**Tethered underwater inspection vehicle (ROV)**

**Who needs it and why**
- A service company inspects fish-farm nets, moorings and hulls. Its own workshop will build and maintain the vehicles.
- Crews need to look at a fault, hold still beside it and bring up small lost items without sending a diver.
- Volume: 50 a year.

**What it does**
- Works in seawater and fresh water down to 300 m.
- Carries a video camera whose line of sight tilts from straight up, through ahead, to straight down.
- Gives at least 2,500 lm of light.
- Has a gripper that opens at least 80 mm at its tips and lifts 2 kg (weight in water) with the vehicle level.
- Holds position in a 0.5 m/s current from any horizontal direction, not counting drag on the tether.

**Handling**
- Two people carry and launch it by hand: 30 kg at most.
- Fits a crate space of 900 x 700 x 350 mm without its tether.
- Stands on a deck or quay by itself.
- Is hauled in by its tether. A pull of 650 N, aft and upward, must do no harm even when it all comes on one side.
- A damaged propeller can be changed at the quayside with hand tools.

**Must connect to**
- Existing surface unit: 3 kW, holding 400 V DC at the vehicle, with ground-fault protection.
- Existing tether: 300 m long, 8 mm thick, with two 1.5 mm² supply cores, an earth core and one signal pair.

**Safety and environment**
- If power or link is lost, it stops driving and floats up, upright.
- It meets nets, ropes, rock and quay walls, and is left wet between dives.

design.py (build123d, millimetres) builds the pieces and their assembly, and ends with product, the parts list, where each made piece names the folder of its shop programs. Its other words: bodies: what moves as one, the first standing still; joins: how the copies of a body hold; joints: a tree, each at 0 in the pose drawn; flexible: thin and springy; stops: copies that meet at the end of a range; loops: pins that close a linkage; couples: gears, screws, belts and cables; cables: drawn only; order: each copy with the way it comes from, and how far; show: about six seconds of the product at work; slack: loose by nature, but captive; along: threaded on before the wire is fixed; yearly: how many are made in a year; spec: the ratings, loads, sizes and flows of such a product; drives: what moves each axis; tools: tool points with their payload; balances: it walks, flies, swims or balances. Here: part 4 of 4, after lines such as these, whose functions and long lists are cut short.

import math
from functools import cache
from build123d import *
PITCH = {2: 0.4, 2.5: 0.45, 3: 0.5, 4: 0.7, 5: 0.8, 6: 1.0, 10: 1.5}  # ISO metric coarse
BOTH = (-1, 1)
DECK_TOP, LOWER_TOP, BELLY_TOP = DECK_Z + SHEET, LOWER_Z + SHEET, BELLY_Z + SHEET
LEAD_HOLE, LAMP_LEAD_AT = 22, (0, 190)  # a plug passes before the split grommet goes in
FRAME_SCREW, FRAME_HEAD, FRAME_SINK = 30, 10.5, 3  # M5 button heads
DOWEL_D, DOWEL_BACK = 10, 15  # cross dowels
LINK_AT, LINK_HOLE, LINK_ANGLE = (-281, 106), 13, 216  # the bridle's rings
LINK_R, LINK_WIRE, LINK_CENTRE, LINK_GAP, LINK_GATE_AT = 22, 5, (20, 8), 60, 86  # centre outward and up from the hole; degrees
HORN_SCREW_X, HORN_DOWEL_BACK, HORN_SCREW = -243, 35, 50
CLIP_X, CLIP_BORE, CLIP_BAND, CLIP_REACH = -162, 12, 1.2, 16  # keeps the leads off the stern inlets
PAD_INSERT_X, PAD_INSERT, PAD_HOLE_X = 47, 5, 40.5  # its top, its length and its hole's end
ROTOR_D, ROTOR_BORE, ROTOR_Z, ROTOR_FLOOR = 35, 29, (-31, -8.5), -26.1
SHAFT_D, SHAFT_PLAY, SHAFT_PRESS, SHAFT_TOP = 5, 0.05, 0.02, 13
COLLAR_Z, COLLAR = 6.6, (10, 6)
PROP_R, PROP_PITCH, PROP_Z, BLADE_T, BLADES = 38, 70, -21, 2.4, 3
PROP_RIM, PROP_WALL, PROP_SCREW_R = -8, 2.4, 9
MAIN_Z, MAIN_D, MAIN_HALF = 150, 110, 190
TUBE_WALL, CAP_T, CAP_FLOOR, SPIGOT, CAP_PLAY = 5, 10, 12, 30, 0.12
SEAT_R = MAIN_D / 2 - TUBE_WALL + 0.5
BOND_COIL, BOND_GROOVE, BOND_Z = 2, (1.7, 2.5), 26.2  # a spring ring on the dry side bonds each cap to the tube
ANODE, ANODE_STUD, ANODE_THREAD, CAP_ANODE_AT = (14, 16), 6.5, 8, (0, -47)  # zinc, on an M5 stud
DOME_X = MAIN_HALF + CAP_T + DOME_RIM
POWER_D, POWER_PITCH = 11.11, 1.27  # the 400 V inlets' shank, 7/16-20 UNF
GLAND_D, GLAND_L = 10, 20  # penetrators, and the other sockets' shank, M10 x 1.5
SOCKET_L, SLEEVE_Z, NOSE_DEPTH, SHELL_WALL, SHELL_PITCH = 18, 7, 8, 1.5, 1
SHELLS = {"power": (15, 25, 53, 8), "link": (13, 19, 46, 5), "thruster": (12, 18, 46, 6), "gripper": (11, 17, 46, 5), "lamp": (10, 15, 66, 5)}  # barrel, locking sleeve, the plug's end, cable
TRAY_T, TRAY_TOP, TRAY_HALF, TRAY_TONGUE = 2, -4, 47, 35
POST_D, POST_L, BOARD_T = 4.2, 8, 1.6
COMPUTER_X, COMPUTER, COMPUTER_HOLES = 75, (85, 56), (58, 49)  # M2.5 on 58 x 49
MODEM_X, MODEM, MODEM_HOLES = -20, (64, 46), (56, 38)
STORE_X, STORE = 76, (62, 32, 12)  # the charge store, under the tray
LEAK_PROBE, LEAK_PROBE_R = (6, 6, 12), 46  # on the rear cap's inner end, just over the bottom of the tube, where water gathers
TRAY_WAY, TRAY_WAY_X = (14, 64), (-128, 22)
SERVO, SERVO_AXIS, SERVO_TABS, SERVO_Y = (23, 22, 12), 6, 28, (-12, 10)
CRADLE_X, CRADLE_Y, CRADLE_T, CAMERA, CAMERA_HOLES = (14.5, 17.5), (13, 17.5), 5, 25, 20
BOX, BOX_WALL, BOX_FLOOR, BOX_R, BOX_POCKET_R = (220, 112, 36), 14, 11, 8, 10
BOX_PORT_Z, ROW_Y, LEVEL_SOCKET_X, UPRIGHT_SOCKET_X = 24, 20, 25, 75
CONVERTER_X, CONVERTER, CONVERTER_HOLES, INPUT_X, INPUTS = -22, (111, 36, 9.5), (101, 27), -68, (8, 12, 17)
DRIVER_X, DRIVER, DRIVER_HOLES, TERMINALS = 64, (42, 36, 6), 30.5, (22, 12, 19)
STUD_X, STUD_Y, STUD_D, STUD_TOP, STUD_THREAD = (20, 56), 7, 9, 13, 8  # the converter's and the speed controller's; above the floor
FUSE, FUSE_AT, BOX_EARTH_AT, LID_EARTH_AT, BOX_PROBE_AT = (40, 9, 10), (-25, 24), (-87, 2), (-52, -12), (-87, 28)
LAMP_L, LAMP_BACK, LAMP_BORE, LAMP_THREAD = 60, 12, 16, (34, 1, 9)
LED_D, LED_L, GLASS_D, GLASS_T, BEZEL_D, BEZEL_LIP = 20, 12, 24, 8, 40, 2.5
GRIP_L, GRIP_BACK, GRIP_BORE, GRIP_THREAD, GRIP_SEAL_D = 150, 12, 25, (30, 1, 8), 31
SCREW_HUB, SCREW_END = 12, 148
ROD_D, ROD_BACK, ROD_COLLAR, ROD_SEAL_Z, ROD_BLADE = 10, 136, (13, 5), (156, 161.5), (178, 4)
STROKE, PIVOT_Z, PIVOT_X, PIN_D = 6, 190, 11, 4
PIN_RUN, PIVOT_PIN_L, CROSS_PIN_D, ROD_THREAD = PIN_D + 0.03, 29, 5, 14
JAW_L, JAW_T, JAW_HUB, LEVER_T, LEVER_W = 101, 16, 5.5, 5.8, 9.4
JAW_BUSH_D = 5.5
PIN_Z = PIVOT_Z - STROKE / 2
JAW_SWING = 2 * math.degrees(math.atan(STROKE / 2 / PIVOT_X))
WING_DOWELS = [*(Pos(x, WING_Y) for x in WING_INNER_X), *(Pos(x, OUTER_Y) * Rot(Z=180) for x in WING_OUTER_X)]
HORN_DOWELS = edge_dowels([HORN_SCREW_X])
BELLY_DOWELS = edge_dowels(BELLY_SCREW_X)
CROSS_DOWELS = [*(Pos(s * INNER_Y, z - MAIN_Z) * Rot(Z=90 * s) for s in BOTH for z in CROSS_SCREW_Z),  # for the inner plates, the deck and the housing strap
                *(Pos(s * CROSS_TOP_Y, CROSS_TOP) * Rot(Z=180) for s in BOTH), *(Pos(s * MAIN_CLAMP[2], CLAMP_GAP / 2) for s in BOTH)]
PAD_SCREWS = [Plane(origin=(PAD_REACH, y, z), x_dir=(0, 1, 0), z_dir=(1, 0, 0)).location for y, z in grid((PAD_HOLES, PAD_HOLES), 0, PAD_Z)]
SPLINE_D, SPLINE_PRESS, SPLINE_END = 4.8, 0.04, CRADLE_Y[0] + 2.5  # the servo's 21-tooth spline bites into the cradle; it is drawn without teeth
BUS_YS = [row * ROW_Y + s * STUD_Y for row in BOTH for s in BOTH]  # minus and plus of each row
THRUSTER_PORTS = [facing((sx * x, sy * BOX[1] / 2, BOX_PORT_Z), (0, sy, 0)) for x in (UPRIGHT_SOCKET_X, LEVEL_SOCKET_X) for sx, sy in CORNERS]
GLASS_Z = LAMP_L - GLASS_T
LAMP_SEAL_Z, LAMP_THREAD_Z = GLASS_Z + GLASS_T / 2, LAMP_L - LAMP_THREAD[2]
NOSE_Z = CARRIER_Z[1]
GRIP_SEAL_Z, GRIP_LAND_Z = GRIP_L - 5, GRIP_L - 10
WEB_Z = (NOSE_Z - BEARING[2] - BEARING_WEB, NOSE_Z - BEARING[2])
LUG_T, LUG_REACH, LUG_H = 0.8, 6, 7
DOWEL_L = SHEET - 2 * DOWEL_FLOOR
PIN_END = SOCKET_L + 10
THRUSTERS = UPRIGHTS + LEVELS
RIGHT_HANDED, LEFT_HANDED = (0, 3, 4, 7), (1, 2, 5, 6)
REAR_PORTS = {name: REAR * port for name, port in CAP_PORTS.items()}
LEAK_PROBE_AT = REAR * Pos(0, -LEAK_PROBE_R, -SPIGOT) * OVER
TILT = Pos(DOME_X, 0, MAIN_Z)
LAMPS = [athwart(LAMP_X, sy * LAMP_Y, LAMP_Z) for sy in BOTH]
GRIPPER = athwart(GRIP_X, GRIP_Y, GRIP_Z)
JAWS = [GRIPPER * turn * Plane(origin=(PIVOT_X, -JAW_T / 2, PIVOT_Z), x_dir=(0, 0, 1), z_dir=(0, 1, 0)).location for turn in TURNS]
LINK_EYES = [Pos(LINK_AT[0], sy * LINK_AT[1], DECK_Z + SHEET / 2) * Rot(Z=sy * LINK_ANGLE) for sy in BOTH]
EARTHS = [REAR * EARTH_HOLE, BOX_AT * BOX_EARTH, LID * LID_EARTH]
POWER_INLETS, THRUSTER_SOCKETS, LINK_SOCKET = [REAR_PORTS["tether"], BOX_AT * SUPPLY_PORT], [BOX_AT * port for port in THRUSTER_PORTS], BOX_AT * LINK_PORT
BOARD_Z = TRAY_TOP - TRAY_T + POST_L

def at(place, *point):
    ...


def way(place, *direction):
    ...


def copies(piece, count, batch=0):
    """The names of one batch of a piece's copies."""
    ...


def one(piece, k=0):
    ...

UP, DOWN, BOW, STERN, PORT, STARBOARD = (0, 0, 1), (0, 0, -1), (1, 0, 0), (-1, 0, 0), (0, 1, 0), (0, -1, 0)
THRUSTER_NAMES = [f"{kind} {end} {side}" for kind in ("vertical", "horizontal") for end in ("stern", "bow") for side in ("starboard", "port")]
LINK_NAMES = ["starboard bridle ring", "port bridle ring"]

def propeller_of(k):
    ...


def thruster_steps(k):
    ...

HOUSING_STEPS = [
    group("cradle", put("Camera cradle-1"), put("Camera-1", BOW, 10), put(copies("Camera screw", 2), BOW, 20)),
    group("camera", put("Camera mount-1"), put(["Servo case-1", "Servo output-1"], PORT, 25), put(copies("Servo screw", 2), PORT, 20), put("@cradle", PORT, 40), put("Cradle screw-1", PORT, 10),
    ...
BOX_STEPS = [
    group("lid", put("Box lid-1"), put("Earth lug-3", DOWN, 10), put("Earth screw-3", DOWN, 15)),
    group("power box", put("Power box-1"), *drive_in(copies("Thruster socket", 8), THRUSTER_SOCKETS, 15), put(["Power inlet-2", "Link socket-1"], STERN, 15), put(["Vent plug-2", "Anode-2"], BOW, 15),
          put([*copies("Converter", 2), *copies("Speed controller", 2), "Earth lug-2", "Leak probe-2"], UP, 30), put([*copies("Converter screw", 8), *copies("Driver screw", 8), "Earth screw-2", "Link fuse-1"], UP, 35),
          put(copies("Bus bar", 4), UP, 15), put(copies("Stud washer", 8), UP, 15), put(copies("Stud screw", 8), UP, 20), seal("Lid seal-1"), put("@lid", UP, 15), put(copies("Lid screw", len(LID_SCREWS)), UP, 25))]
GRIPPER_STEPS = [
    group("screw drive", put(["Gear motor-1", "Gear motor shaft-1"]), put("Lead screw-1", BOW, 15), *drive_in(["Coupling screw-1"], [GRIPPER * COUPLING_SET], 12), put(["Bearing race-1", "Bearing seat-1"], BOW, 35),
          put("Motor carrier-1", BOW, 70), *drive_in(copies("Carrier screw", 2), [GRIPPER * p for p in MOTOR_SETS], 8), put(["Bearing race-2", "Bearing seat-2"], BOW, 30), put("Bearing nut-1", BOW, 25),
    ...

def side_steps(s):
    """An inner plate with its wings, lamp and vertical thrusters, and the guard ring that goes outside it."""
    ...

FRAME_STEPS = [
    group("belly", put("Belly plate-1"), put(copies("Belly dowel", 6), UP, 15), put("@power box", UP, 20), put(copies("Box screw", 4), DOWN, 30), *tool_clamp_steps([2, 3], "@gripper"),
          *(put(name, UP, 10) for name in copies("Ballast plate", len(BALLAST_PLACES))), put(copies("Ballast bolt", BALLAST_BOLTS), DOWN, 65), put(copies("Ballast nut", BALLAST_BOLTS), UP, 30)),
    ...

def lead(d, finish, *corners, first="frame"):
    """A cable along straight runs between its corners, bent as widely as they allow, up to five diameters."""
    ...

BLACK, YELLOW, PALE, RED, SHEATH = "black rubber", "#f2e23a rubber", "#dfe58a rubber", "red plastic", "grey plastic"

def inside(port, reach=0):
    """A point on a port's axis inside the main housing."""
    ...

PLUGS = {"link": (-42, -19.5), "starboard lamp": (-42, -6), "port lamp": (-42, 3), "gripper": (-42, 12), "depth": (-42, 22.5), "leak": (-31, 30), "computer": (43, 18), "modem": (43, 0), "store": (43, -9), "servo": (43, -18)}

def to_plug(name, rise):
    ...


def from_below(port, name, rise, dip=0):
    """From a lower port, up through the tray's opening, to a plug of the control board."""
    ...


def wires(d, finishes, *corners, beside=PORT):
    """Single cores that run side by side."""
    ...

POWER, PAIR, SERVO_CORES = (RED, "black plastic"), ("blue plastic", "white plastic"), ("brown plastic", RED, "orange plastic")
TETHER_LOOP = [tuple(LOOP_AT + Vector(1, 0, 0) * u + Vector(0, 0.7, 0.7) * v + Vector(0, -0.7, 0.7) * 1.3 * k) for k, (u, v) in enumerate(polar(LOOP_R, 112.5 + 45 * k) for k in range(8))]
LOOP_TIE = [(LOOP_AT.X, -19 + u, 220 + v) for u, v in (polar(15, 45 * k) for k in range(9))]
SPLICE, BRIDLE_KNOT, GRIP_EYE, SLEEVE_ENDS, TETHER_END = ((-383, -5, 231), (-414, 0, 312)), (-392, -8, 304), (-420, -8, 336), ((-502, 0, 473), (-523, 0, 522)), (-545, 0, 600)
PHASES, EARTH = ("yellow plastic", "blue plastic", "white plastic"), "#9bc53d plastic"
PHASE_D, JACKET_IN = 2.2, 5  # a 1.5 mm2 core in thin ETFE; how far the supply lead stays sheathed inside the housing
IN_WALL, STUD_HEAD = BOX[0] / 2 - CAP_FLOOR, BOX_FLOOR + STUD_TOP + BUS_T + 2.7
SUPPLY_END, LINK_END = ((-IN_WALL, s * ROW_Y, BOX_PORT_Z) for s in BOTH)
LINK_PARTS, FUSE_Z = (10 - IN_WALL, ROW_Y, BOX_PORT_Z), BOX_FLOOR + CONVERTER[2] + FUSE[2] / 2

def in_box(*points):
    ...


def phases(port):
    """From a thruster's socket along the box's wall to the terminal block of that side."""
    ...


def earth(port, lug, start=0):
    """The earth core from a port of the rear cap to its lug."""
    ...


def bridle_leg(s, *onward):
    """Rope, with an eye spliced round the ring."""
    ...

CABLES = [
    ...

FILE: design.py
    lead(8, BLACK, at(POWER_INLETS[0], 0, 0, PIN_END), at(POWER_INLETS[0], 0, 0, 75), (-325, -8, 211), *TETHER_LOOP, SPLICE[0]),
    lead(2.5, "white plastic", *LOOP_TIE),
    lead(15, BLACK, *SPLICE),
    lead(11, YELLOW, SPLICE[1], (-459, 0, 393), SLEEVE_ENDS[0]),
    lead(10, BLACK, SLEEVE_ENDS[0], (-517, 0, 494), SLEEVE_ENDS[1]),
    lead(8, YELLOW, SLEEVE_ENDS[1], (-529, 0, 563), TETHER_END),
    *bridle_leg(0, GRIP_EYE), *bridle_leg(1),  # spliced to a grip on the tether
    *wires(2, POWER, inside("tether"), inside("tether", 15), inside("supply", 15), inside("supply", JACKET_IN)),
    *wires(1.2, PAIR, inside("tether"), inside("tether", 28), (-140, 8, 172), (TRAY_WAY_X[0], 8, 160), (TRAY_WAY_X[0], 8, 131), (-80, 0, 131), (MODEM_X - 30.5, 0, 131)),
    *wires(1.5, POWER, inside("gripper"), *from_below("gripper", "gripper", 24)),
    *(w for name in ("starboard lamp", "port lamp") for w in wires(1.5, POWER, inside(name), inside(name, 14), (-140, PLUGS[name][1] * 0.4 + inside(name)[1] * 0.6, to_plug(name, 31)[0][2]), *to_plug(name, 31))),
    *(w for lamp in LAMPS for w in wires(1.5, POWER, at(lamp, 0, 0, LAMP_BACK), at(lamp, 0, 0, GLASS_Z - LED_L))),
    *wires(1, POWER + PAIR, inside("depth"), *from_below("depth", "depth", 18, 10)),
    *wires(1, PAIR, at(LEAK_PROBE_AT, 0, 0, LEAK_PROBE[2]), at(LEAK_PROBE_AT, 0, 0, 32), *from_below("link", "leak", 14)[1:]),
    *wires(1, PAIR, inside("link"), *from_below("link", "leak", 17, -6)),
    *wires(1.5, POWER + PAIR, *reversed(to_plug("computer", 24)), (COMPUTER_X, -24, 182), (COMPUTER_X, -24, MAIN_Z + BOARD_Z + BOARD_T + 8)),
    *wires(1.5, POWER, *reversed(to_plug("modem", 16)), (TRAY_WAY_X[1] - 3, 0, 169), (TRAY_WAY_X[1] - 3, 0, 122), (MODEM_X, 0, 112), (MODEM_X, 0, 128.4)),
    *wires(1.5, POWER, *reversed(to_plug("store", 16)), (TRAY_WAY_X[1], -9, 169), *((x, -9, MAIN_Z + TRAY_TOP - TRAY_T - STORE[2] / 2) for x in (TRAY_WAY_X[1], STORE_X - STORE[0] / 2))),
    lead(3, SHEATH, (MODEM_X + 31, 0, 130), (TRAY_WAY_X[1], 0, 130), (TRAY_WAY_X[1], 10, 160), (COMPUTER_X - 42.5, 10, 160)),  # sheathed patch lead
    *wires(1.2, SERVO_CORES, *reversed(to_plug("servo", 16)), (25, -33, 166), (125, -33, 166), (165, -8, 152), (DOME_X + SERVO_AXIS - SERVO[0], -8, MAIN_Z)),
    earth(REAR_PORTS["tether"], EARTHS[0]), earth(REAR_PORTS["supply"], EARTHS[0], JACKET_IN),
    lead(2, EARTH, *in_box(SUPPLY_END, (-87, -ROW_Y + 2, 29)), *(at(EARTHS[1], 0, LUG_REACH, h) for h in (19, LUG_H))),
    lead(2, EARTH, *(at(EARTHS[1], 0, LUG_REACH, h) for h in (LUG_H, 20)), *in_box((0, -4, 31), (0, -18, 31)), at(EARTHS[2], 0, LUG_REACH, LUG_H / 2)),  # long enough to lay the lid aside
    *wires(2, POWER, *in_box(SUPPLY_END, (INPUT_X - INPUTS[0] / 2, -ROW_Y, BOX_PORT_Z))),
    *wires(2, POWER, *in_box(*((INPUT_X, s * (ROW_Y - INPUTS[1] / 2), BOX_PORT_Z) for s in BOTH)), beside=BOW),
    *(core for port in THRUSTER_PORTS for core in phases(port)),
    lead(2.5, POWER[1], *in_box((STUD_X[0], BUS_YS[0], STUD_HEAD), (STUD_X[0], BUS_YS[0] + 8, 32.5), (STUD_X[0], BUS_YS[2] - 8, 32.5), (STUD_X[0], BUS_YS[2], STUD_HEAD))),
    lead(1.5, RED, *in_box(LINK_END, LINK_PARTS, (-78, 29.5, FUSE_Z), (-60, 29.5, FUSE_Z), (-53, FUSE_AT[1], FUSE_Z), (FUSE_AT[0] - FUSE[0] / 2, FUSE_AT[1], FUSE_Z))),
    lead(1.5, RED, *in_box((FUSE_AT[0] + FUSE[0] / 2, FUSE_AT[1], FUSE_Z), (2, FUSE_AT[1], FUSE_Z), (11, BUS_YS[3], 32), (STUD_X[0], BUS_YS[3], STUD_HEAD))),
    lead(1.5, POWER[1], *in_box(LINK_END, LINK_PARTS, (-77, BUS_YS[2], 31.5), (11, BUS_YS[2], 31.5), (STUD_X[0], BUS_YS[2], STUD_HEAD))),
    lead(2.5, SHEATH, *in_box(LINK_END, LINK_PARTS, (-77, 17, 32), (40, 17, 32), (52, ROW_Y, 32), (DRIVER_X + DRIVER[0] / 2 - TERMINALS[0], ROW_Y, 28))),  # the CAN pair, sheathed beside the 400 V
    lead(2.5, SHEATH, *in_box(*((UPRIGHT_SOCKET_X, s * (ROW_Y - TERMINALS[1] / 2), BOX_PORT_Z) for s in BOTH))),
    *wires(1, PAIR, *in_box(LINK_END, (BOX_PROBE_AT[0], ROW_Y + 2, BOX_PORT_Z), (*BOX_PROBE_AT, BOX_FLOOR + LEAK_PROBE[1]))),
    *wires(1, POWER + PAIR, (COMPUTER_X + 40, 0, 156), (140, 0, 156), (165, -16, 156), (185, -24, MAIN_Z), (DOME_X - 2, -24, MAIN_Z), beside=UP),
]
for core in CABLES[-4:]:  # the loop that lets the camera tilt
    core["through"].append(["camera", [DOME_X + CRADLE_X[1] + 1, -CAMERA / 2, core["through"][-1][1][2]], [0, 1, 0]])


def made(material, finish, *names, **more):
    return {name: {"folder": name.lower().replace(" ", "_"), "material": material, "finish": finish, **more} for name in names}


def standard(size, *names, finish="stainless steel"):
    return {name: {"bought": size, "finish": finish, **({"material": "stainless steel 316"} if finish == "stainless steel" else {})} for name in names}


def ring(size, name):
    return {name: {"bought": "ORING " + size, "material": "rubber NBR", "finish": BLACK}}


def unit(what, finish, material, grams, *threads):
    return {"bought": what, "finish": finish, "material": material, "grams": grams, **({"threads": list(threads)} if threads else {})}


def thread(male, d, start, end, pitch=None):
    return {"male": male, "d": d, "pitch": pitch or PITCH[d], "from": list(start), "to": list(end)}


def axial(male, d, z0, z1, pitch=None):
    return thread(male, d, (0, 0, z0), (0, 0, z1), pitch)


def stud_threads(x):
    return [thread(False, 4, (x, s * STUD_Y, STUD_TOP), (x, s * STUD_Y, STUD_TOP - STUD_THREAD)) for s in BOTH]


def connector(shell, what, grams, socket_name, **plugs):
    """A family's socket, and its plugs by name with their colour."""
    barrel = SHELLS[shell][0]
    shank_thread = axial(True, POWER_D, 0, -CAP_FLOOR, POWER_PITCH) if shell == "power" else PORT_THREAD
    return {socket_name: unit(f"wet-mate bulkhead connector with face seal, rated 300 m, keyed shell {barrel}, {what}", "aluminium", ALUMINIUM, grams, shank_thread, axial(True, barrel, SOCKET_L, SLEEVE_Z - 1, SHELL_PITCH)),
            **{f"{name.title()} plug": unit(f"wet-mate plug with locking sleeve, rated 300 m, keyed shell {barrel}, {what}", finish, "rubber CR", 2 * grams, axial(False, barrel, SLEEVE_Z, SOCKET_L, SHELL_PITCH)) for name, finish in plugs.items()}}


WHITE, ANODISED, BRIGHT, ALUMINIUM, STAINLESS = "#f2f5f5 plastic", "#17191c anodised aluminium", "stainless steel", "aluminium 6061-T6", "stainless steel 316"
PORT_THREAD = axial(True, GLAND_D, 0, -CAP_FLOOR)
THRUSTER_MOTOR = "frameless brushless outrunner motor 35 mm, 15 V 300 W, potted stator and coated magnets, runs flooded"
SERVO_NAME, MOTOR_NAME = "micro servo 5 V with metal gears and potentiometer, 0.3 N m, 180 degrees", "planetary gear motor 20 mm, 15 V 12 W, 120 rpm, 0.5 N m"
DOWEL_HOSTS = {"Wing dowel": [one(wing, s) for s in range(2) for wing in ("Lower wing", "Upper wing") for _ in WING_DOWELS], "Belly dowel": ["Belly plate-1"] * len(BELLY_DOWELS),
               "Member dowel": [member for member in copies("Cross member", 2) for _ in CROSS_DOWELS], "Horn dowel": ["Deck-1"] * len(HORN_DOWELS)}
INSERT_HOSTS = {"Float insert": ["Deck-1"] * 8 + ["Upper wing-1"] * 2 + ["Upper wing-2"] * 2, "Pad insert": [nozzle for nozzle in copies("Nozzle", 8) for _ in PAD_SCREWS]}

product = {
    "name": "Tethered inspection ROV",
    "yearly": 50,
    "pieces": {
        **made("HDPE", WHITE, "Outer plate", "Starboard plate", "Port plate", "Deck", "Belly plate", "Upper wing", "Lower wing", "Cross member"),
        **made("foam", "#ffe822 paint", "Centre float", "Side float"),  # closed-cell PVC buoyancy foam of 250 kg/m3, which crushes at 70 bar; the ballast is worked out for this grade
        **made("HDPE", "black plastic", "Foot"),
        **made("acetal (POM)", "black plastic", "Thruster bracket", "Nose cone", "Housing strap", "Tool saddle", "Tool strap", "Rod liner"),
        **made("ASA", "black plastic", "Nozzle", "Tail cone"),
        **made("PC", "black plastic", "Motor base", "Right propeller", "Left propeller"),
        **made("PETG", "black plastic", "Camera mount", "Camera cradle"),
        **made("aluminium 5052-H32", "#26332f anodised aluminium", "Name plate", "Rub strip"),
        **made("aluminium 5052-H32", "aluminium", "Tray"),
        **made(ALUMINIUM, ANODISED, "Main tube", "Rear cap", "Front flange", "Dome ring", "Power box", "Box lid", "Jaw"),
        **made(ALUMINIUM, ANODISED, "Lamp body", threads=[axial(True, LAMP_THREAD[0], LAMP_L, LAMP_THREAD_Z, LAMP_THREAD[1])]),
        **made(ALUMINIUM, ANODISED, "Lamp bezel", threads=[axial(False, LAMP_THREAD[0], LAMP_THREAD_Z, LAMP_L - 2.5, LAMP_THREAD[1])]),
        **made(ALUMINIUM, ANODISED, "Gripper body", threads=[axial(False, GRIP_THREAD[0], GRIP_LAND_Z - 1, NOSE_Z, GRIP_THREAD[1])]),
        **made(ALUMINIUM, ANODISED, "Gripper nose", threads=[axial(True, GRIP_THREAD[0], NOSE_Z, NOSE_Z + GRIP_THREAD[2], GRIP_THREAD[1])]),
        **made(ALUMINIUM, "aluminium", "Motor carrier"),
        **made(STAINLESS, BRIGHT, "Ballast plate", "Trim weight", "Thruster shaft"),
        **made(STAINLESS, BRIGHT, "Push rod", threads=[axial(False, 6, ROD_BACK, ROD_BACK + ROD_THREAD)]),
        **made("phosphor bronze", "bronze", "Lead screw", threads=[axial(True, 6, SCREW_END, NOSE_Z)]),
        **made("copper", "copper", "Bus bar"),
        **made("FR4", "green", "Control board"),
        **made("acetal (POM)", "black plastic", "Tray guide"),
        **made("cast polyurethane", "black plastic", "Lead potting"),
        **standard(f"ISO7380 M5x{FRAME_SCREW}", "Wing screw", "Frame screw", "Ring screw", "Deck screw"),
        **standard(f"ISO7380 M5x{HORN_SCREW}", "Horn screw"),
        **standard("ISO7380 M6x60", "Ballast bolt"),
        **standard("ISO7380 M5x25", "Box screw"),
        **standard("ISO7380 M4x35", "Foot bolt"),
        **standard("ISO7380 M4x20", "Lid screw"),
        **standard("ISO7380 M4x12", "Clip screw"),
        **standard("ISO7380 M4x10", "Stud screw"),
        **standard("ISO7380 M3x20", "Pad screw"),
        **standard("ISO7380 M3x16", "Converter screw", "Dome screw"),
        **standard("ISO7380 M3x12", "Strip screw", "Driver screw"),
        **standard("ISO7380 M3x10", "Mount screw"),
        **standard("ISO7380 M3x6", "Propeller screw", "Board screw", "Earth screw"),
        **standard("ISO4762 M5x35", "Housing clamp screw"),
        **standard("ISO4762 M5x20", "Trim screw"),
        **standard("ISO4762 M4x45", "Pad bolt"),
        **standard("ISO4762 M4x50", "Tool bolt"),
        **standard("ISO4762 M4x30", "Float bolt"),
        **standard("ISO4762 M3x8", "Tray screw"),
        **standard("ISO4762 M2.5x6", "Computer screw"),
        **standard("ISO4762 M2x6", "Cradle screw"),
        **standard("ISO10642 M3x10", "Arm screw", "Cap screw"),
        **standard("ISO4026 M3x3", "Collar screw", "Carrier screw"),
        **standard("ISO4026 M3x4", "Coupling screw"),
        **standard("TAPPING 2.9x16", "Nose screw"),
        **standard("TAPPING 2.9x13", "Guide screw"),
        **standard("TAPPING 2.9x9.5", "Tail screw"),
        **standard("TAPPING 2.2x6.5", "Servo screw", "Camera screw"),
        **standard("ISO7040 M6", "Ballast nut", "Bearing nut"),
        **standard("ISO10511 M4", "Foot nut", "Tool nut"),
        **standard("DIN6799 3.2", "Pivot clip"),
        **standard("ISO7089 M5", "Thrust washer"),
        **standard("ISO7089 M4", "Float washer", "Tool washer"),
        **standard("DIN137 M4", "Stud washer"),
        **standard("ISO2338 4x10", "Key pin"),
        **standard("INSERT M4x8", "Float insert", finish="brass"),
        **standard(f"INSERT M3x{PAD_INSERT}", "Pad insert", finish="brass"),
        **standard(f"STANDOFF M3x{POST_L}", "Board post"),
        **standard(f"STANDOFF M2.5x{POST_L}", "Computer post"),
        **standard("CLINCH M3", "Tray nut"),
        # The large rings are 2 to 3 % smaller than their grooves, and are drawn as fitted
        **ring("94x2.5", "Housing seal"), **ring("75x2", "Dome seal"), **ring("27x2", "Nose seal"), **ring("23x2", "Lamp seal"), **ring("12.5x1.5", "Liner seal"), **ring("7.5x1.5", "Rod seal"),
        "Lid seal": unit("nitrile O-ring 172 x 2.5", BLACK, "rubber NBR", 3.3),
        **{name: unit("thrust ball bearing F6-14M, 6 x 14 x 5, C0 2.4 kN", "steel", "bearing steel 100Cr6", 1.8) for name in ("Bearing race", "Bearing seat")},
        **{name: unit(f"cross dowel M5, {DOWEL_D} x {DOWEL_L:g}", BRIGHT, STAINLESS, 4, thread(False, 5, (0, -DOWEL_D / 2, 0), (0, DOWEL_D / 2, 0))) for name in DOWEL_HOSTS},
        **connector("power", "600 V 10 A; pins shrouded in the inlet, female contacts in the plug", 14, "Power inlet", tether="#e0301e plastic", supply=BLACK),
        **connector("link", "six contacts, 48 V 8 A, female on the box", 9, "Link socket", link=BLACK),
        **connector("thruster", "three contacts, 48 V 25 A, female on the box", 8, "Thruster socket", thruster=BLACK),
        **connector("gripper", "two contacts, 48 V 5 A, female on the cap", 7, "Gripper socket", gripper=BLACK),
        **connector("lamp", "two contacts, 48 V 5 A", 6, "Lamp socket", lamp=PALE),
        "Anode": unit(f"zinc anode {ANODE[0]} x {ANODE[1]} on an M5 stud", "zinc", "zinc", 18, axial(True, 5, 0, -ANODE_STUD)),
        "Bonding spring": unit(f"canted-coil contact spring {BOND_COIL} mm, tinned, cut to length for a {2 * SEAT_R:g} bore", "tin", "phosphor bronze", 1.5) | {"flexible": True},
        "Grommet": unit(f"split cable grommet for a {LEAD_HOLE} mm hole", BLACK, "rubber EPDM", 1.5),
        "Cable clip": unit(f"P-clip {CLIP_BORE} mm for an M4 screw", "black plastic", "PA6", 1),
        "Earth lug": unit("right-angle crimp ring terminal M3", "copper", "copper", 0.6),
        "Link fuse": unit("self-adhesive in-line holder with a 5 x 20 ceramic fuse, 6.3 A", "black plastic", "PA6", 5),
        "Cross pin": unit(f"centre-grooved pin ISO 8742 {CROSS_PIN_D} x {JAW_T}", BRIGHT, STAINLESS, 2.5),
        "Pivot pin": unit(f"headed pin {PIN_D} x {PIVOT_PIN_L} with a groove for an E-clip", BRIGHT, STAINLESS, 3),
        "Bridle ring": unit(f"round link {2 * LINK_R - LINK_WIRE} x {LINK_WIRE} of hard-drawn wire with a screw gate, working load 1.2 kN", BRIGHT, STAINLESS, 23),
        "Jaw bush": unit(f"polymer plain bearing {PIN_D} x {JAW_BUSH_D} x {JAW_T // 2}", "#c9b77a plastic", "acetal (POM)", 0.1),
        "Stator": unit(THRUSTER_MOTOR, "#2c4a3a plastic", "electrical steel M270-35A", 58),
        "Rotor": unit(THRUSTER_MOTOR, "blackened steel", "stainless steel 430", 62, *(thread(False, 3, (s * PROP_SCREW_R, 0, ROTOR_Z[0]), (s * PROP_SCREW_R, 0, ROTOR_FLOOR)) for s in BOTH)),
        "Bush": unit("flanged plain bearing 5 x 7 x 5 of filled PPS, for running under water", "grey plastic", "PPS-GF40", 0.2),
        "Collar": unit("shaft collar 5 x 10 x 6", BRIGHT, STAINLESS, 2.6, thread(False, 3, (COLLAR[0] / 2, 0, COLLAR[1] / 2), (SHAFT_D / 2, 0, COLLAR[1] / 2))),
        "Dome": unit("optical dome port 90 x 5, rated 300 m", "clear", "acrylic", 88),
        "Penetrator": unit("potted cable penetrator M10 with face seal, rated 300 m, for 4 to 6 mm cable", "#b0302a anodised aluminium", ALUMINIUM, 8, PORT_THREAD),
        "Vent plug": unit("vacuum test plug M10 with face seal, rated 300 m", ANODISED, ALUMINIUM, 9, PORT_THREAD),
        "Depth gauge": unit("depth sensor 100 bar, 3.3 V, I2C, M10 with face seal", ANODISED, ALUMINIUM, 10, PORT_THREAD),
        "Leak probe": unit("self-adhesive leak probe with sponge tip", "blue plastic", "ABS", 1),
        "Computer": unit("single-board computer 85 x 56, 5 V 6 W", "green plastic", "FR4", 52),
        "Modem": unit("power-line tether modem board, 15 V 2 W", "blue plastic", "FR4", 30),
        "Charge store": unit("self-adhesive supercapacitor module 16 V 1.6 F with cell balancing", "blue plastic", "ABS", 25),
        "Camera": unit("USB camera module 1080p with M12 lens, 5 V 1 W", "black plastic", "FR4", 12),
        "Servo case": unit(SERVO_NAME, "blue plastic", "ABS", 13),
        "Servo output": unit(SERVO_NAME, "brass", "brass C360", 1.5, axial(False, 2, SPLINE_END - SERVO_Y[1], SPLINE_END - SERVO_Y[1] - 5.5)),
        "Converter": unit("isolated DC converter module 400 V to 15 V, 120 A, with input fuse and over-temperature cut-out", "aluminium", ALUMINIUM, 150, *stud_threads(STUD_X[0] - CONVERTER_X)),
        "Speed controller": unit("four-channel brushless motor speed controller, 15 V, 4 x 30 A, CAN", "#7a1f24 anodised aluminium", ALUMINIUM, 32, *stud_threads(STUD_X[1] - DRIVER_X)),
        "LED module": unit("LED module with driver and reflector, 15 V 15 W, 1500 lm, with thermal fold-back from 60 C, off at 75 C", "chrome", ALUMINIUM, 8),
        "Lamp glass": unit("toughened glass disc 24 x 8", "clear", "glass", 9),
        "Gear motor": unit(MOTOR_NAME, "steel", "mild steel S235", 85),
        "Gear motor shaft": unit(MOTOR_NAME, "steel", "steel C45", 2),
    },
    "bodies": {
        "frame": [],
        **{name: [one("Rotor", k), one("Thruster shaft", k), propeller_of(k), *copies("Propeller screw", 2, k), one("Collar", k), one("Collar screw", k), one("Thrust washer", k)] for k, name in enumerate(THRUSTER_NAMES)},
        "camera": ["Servo output-1", "Camera cradle-1", "Cradle screw-1", "Camera-1", *copies("Camera screw", 2)],
        "lead screw": ["Gear motor shaft-1", "Lead screw-1", "Coupling screw-1", *copies("Bearing race", 2), "Bearing nut-1"],
        "push rod": ["Push rod-1", *copies("Rod seal", 2), "Cross pin-1"],
        "port jaw": ["Jaw-1", *copies("Jaw bush", 2)],
        "starboard jaw": ["Jaw-2", *copies("Jaw bush", 2, 1)],
        **{name: [one("Bridle ring", s)] for s, name in enumerate(LINK_NAMES)},
    },
    "joins": [
        *(join for k in range(8) for join in (*([bush, one("Motor base", k), "press"] for bush in copies("Bush", 2, k)), [one("Stator", k), one("Motor base", k), "glue"],
                                              [one("Lead potting", k), one("Motor base", k), "glue"], [one("Thruster shaft", k), one("Rotor", k), "press"])),
        *([name, "Tray-1", "press"] for name in copies("Board post", 8) + copies("Computer post", 4) + copies("Tray nut", 2)),
        *([one(piece, k), host, "press"] for piece, hosts in (DOWEL_HOSTS | INSERT_HOSTS).items() for k, host in enumerate(hosts)),  # the inserts go in hot
        *([bush, one("Jaw", k), "press"] for k in range(2) for bush in copies("Jaw bush", 2, k)),
        ["Rod liner-1", "Gripper nose-1", "press"],
        ["Key pin-1", "Cross member-1", "press"],
        *([clip, pin, "snap"] for clip, pin in zip(copies("Pivot clip", 2), copies("Pivot pin", 2))),
        *([module, body, "glue"] for module, body in zip(copies("LED module", 2), copies("Lamp body", 2))),  # thermal adhesive
        ["Link fuse-1", "Converter-2", "glue"],
        ["Charge store-1", "Tray-1", "glue"],
        ["Cross pin-1", "Push rod-1", "press"],
        ["Servo output-1", "Camera cradle-1", "press"],  # on the spline, between its shoulder and the cradle screw
        ["Leak probe-1", "Rear cap-1", "glue"],
        ["Leak probe-2", "Power box-1", "glue"],
        *([name, "Main tube-1", "clamp"] for name in copies("Cross member", 2)),
        *([name, tool, "clamp"] for name, tool in zip(copies("Tool strap", 4), [*copies("Lamp body", 2), "Gripper body-1", "Gripper body-1"])),
    ],
    "joints": [
        *({"name": name, "type": "hinge", "on": "frame", "moves": name, "at": at(place, 0, 0, PROP_Z), "axis": way(place, 0, 0, 1)} for name, place in zip(THRUSTER_NAMES, THRUSTERS)),
        {"name": "camera tilt", "type": "hinge", "on": "frame", "moves": "camera", "at": at(TILT, 0, SERVO_Y[1], 0), "axis": STARBOARD, "range": [-90, 90]},
        {"name": "grip", "type": "hinge", "on": "frame", "moves": "lead screw", "at": at(GRIPPER, 0, 0, sum(WEB_Z) / 2), "axis": STERN, "range": [0, 360 * STROKE / PITCH[6]]},
        {"name": "rod", "type": "slide", "on": "frame", "moves": "push rod", "at": at(GRIPPER, 0, 0, ROD_SEAL_Z[1]), "axis": BOW, "range": [0, STROKE]},
        *({"name": name, "type": "hinge", "on": "frame", "moves": name, "at": at(place, 0, 0, JAW_T / 2), "axis": way(place, 0, 0, 1), "range": [0, JAW_SWING]} for name, place in zip(("port jaw", "starboard jaw"), JAWS)),
        *({"name": name, "type": "ball", "on": "frame", "moves": name, "at": at(place), "axis": UP, "slack": True} for name, place in zip(LINK_NAMES, LINK_EYES)),
    ],
    "couples": [{"follows": "rod", "drive": "grip", "ratio": PITCH[6] / 360, "between": ["Push rod-1", "Lead screw-1"]}],
    "loops": [{"between": [name, "push rod"], "type": "slot", "at": at(GRIPPER, 0, 0, PIN_Z), "axis": UP, "along": way(place, *Vector(-STROKE / 2, -PIVOT_X).normalized())} for name, place in zip(("port jaw", "starboard jaw"), JAWS)],
    "stops": [{"joint": "rod", "at": 0, "between": ["Jaw-1", "Jaw-2"]}, {"joint": "rod", "at": STROKE, "between": ["Push rod-1", "Gripper nose-1"]}],
    "drives": [
        *({"joint": name, "by": [one("Stator", k), one("Rotor", k)], "rated": 0.5, "peak": 0.6, "speed": 20400} for k, name in enumerate(THRUSTER_NAMES)),
        {"joint": "camera tilt", "by": ["Servo case-1", "Servo output-1"], "rated": 0.15, "peak": 0.3, "speed": 180},
        {"joint": "grip", "by": ["Gear motor-1", "Gear motor shaft-1"], "rated": 0.5, "peak": 0.65, "speed": 720},  # the peak is the bridge's current limit
    ],
    "tools": [{"on": "Gripper nose-1", "at": at(GRIPPER, 0, 0, PIVOT_Z + JAW_L / 2), "payload_kg": 2}],
    "balances": True,  # it swims
    "cables": CABLES,
    "order": [*(step for k in range(8) for step in thruster_steps(k)), *HOUSING_STEPS, *BOX_STEPS, *GRIPPER_STEPS, *side_steps(0), *side_steps(1), *FRAME_STEPS],
    "show": [
        {"move": {**{name: 1080 * (1 if k in RIGHT_HANDED else -1) for k, name in enumerate(THRUSTER_NAMES[:4])}, "camera tilt": -70}, "seconds": 1.5},
        {"light": True, "seconds": 0.5},
        {"move": {**{name: 1800 * (1 if k in RIGHT_HANDED else -1) for k, name in enumerate(THRUSTER_NAMES)}, "camera tilt": 45, "grip": 1440}, "seconds": 2},
        {"move": {**{name: 720 * (1 if k in RIGHT_HANDED else -1) for k, name in enumerate(THRUSTER_NAMES)}, "camera tilt": 0, "grip": 0}, "seconds": 2},
    ],
    "spec": {
        "grams": 22000,
        "size": [None, 628, 306],
        "volts": 400, "watts": 2600, "ip": 68,
        "loads": [{"in": "Main tube-1", "bar": 30}, {"in": "Power box-1", "bar": 30}, {"on": "Deck-1", "newtons": 650, "way": [-0.8, 0, 0.6], "at": [*LINK_AT, DECK_TOP]}],
    },
}
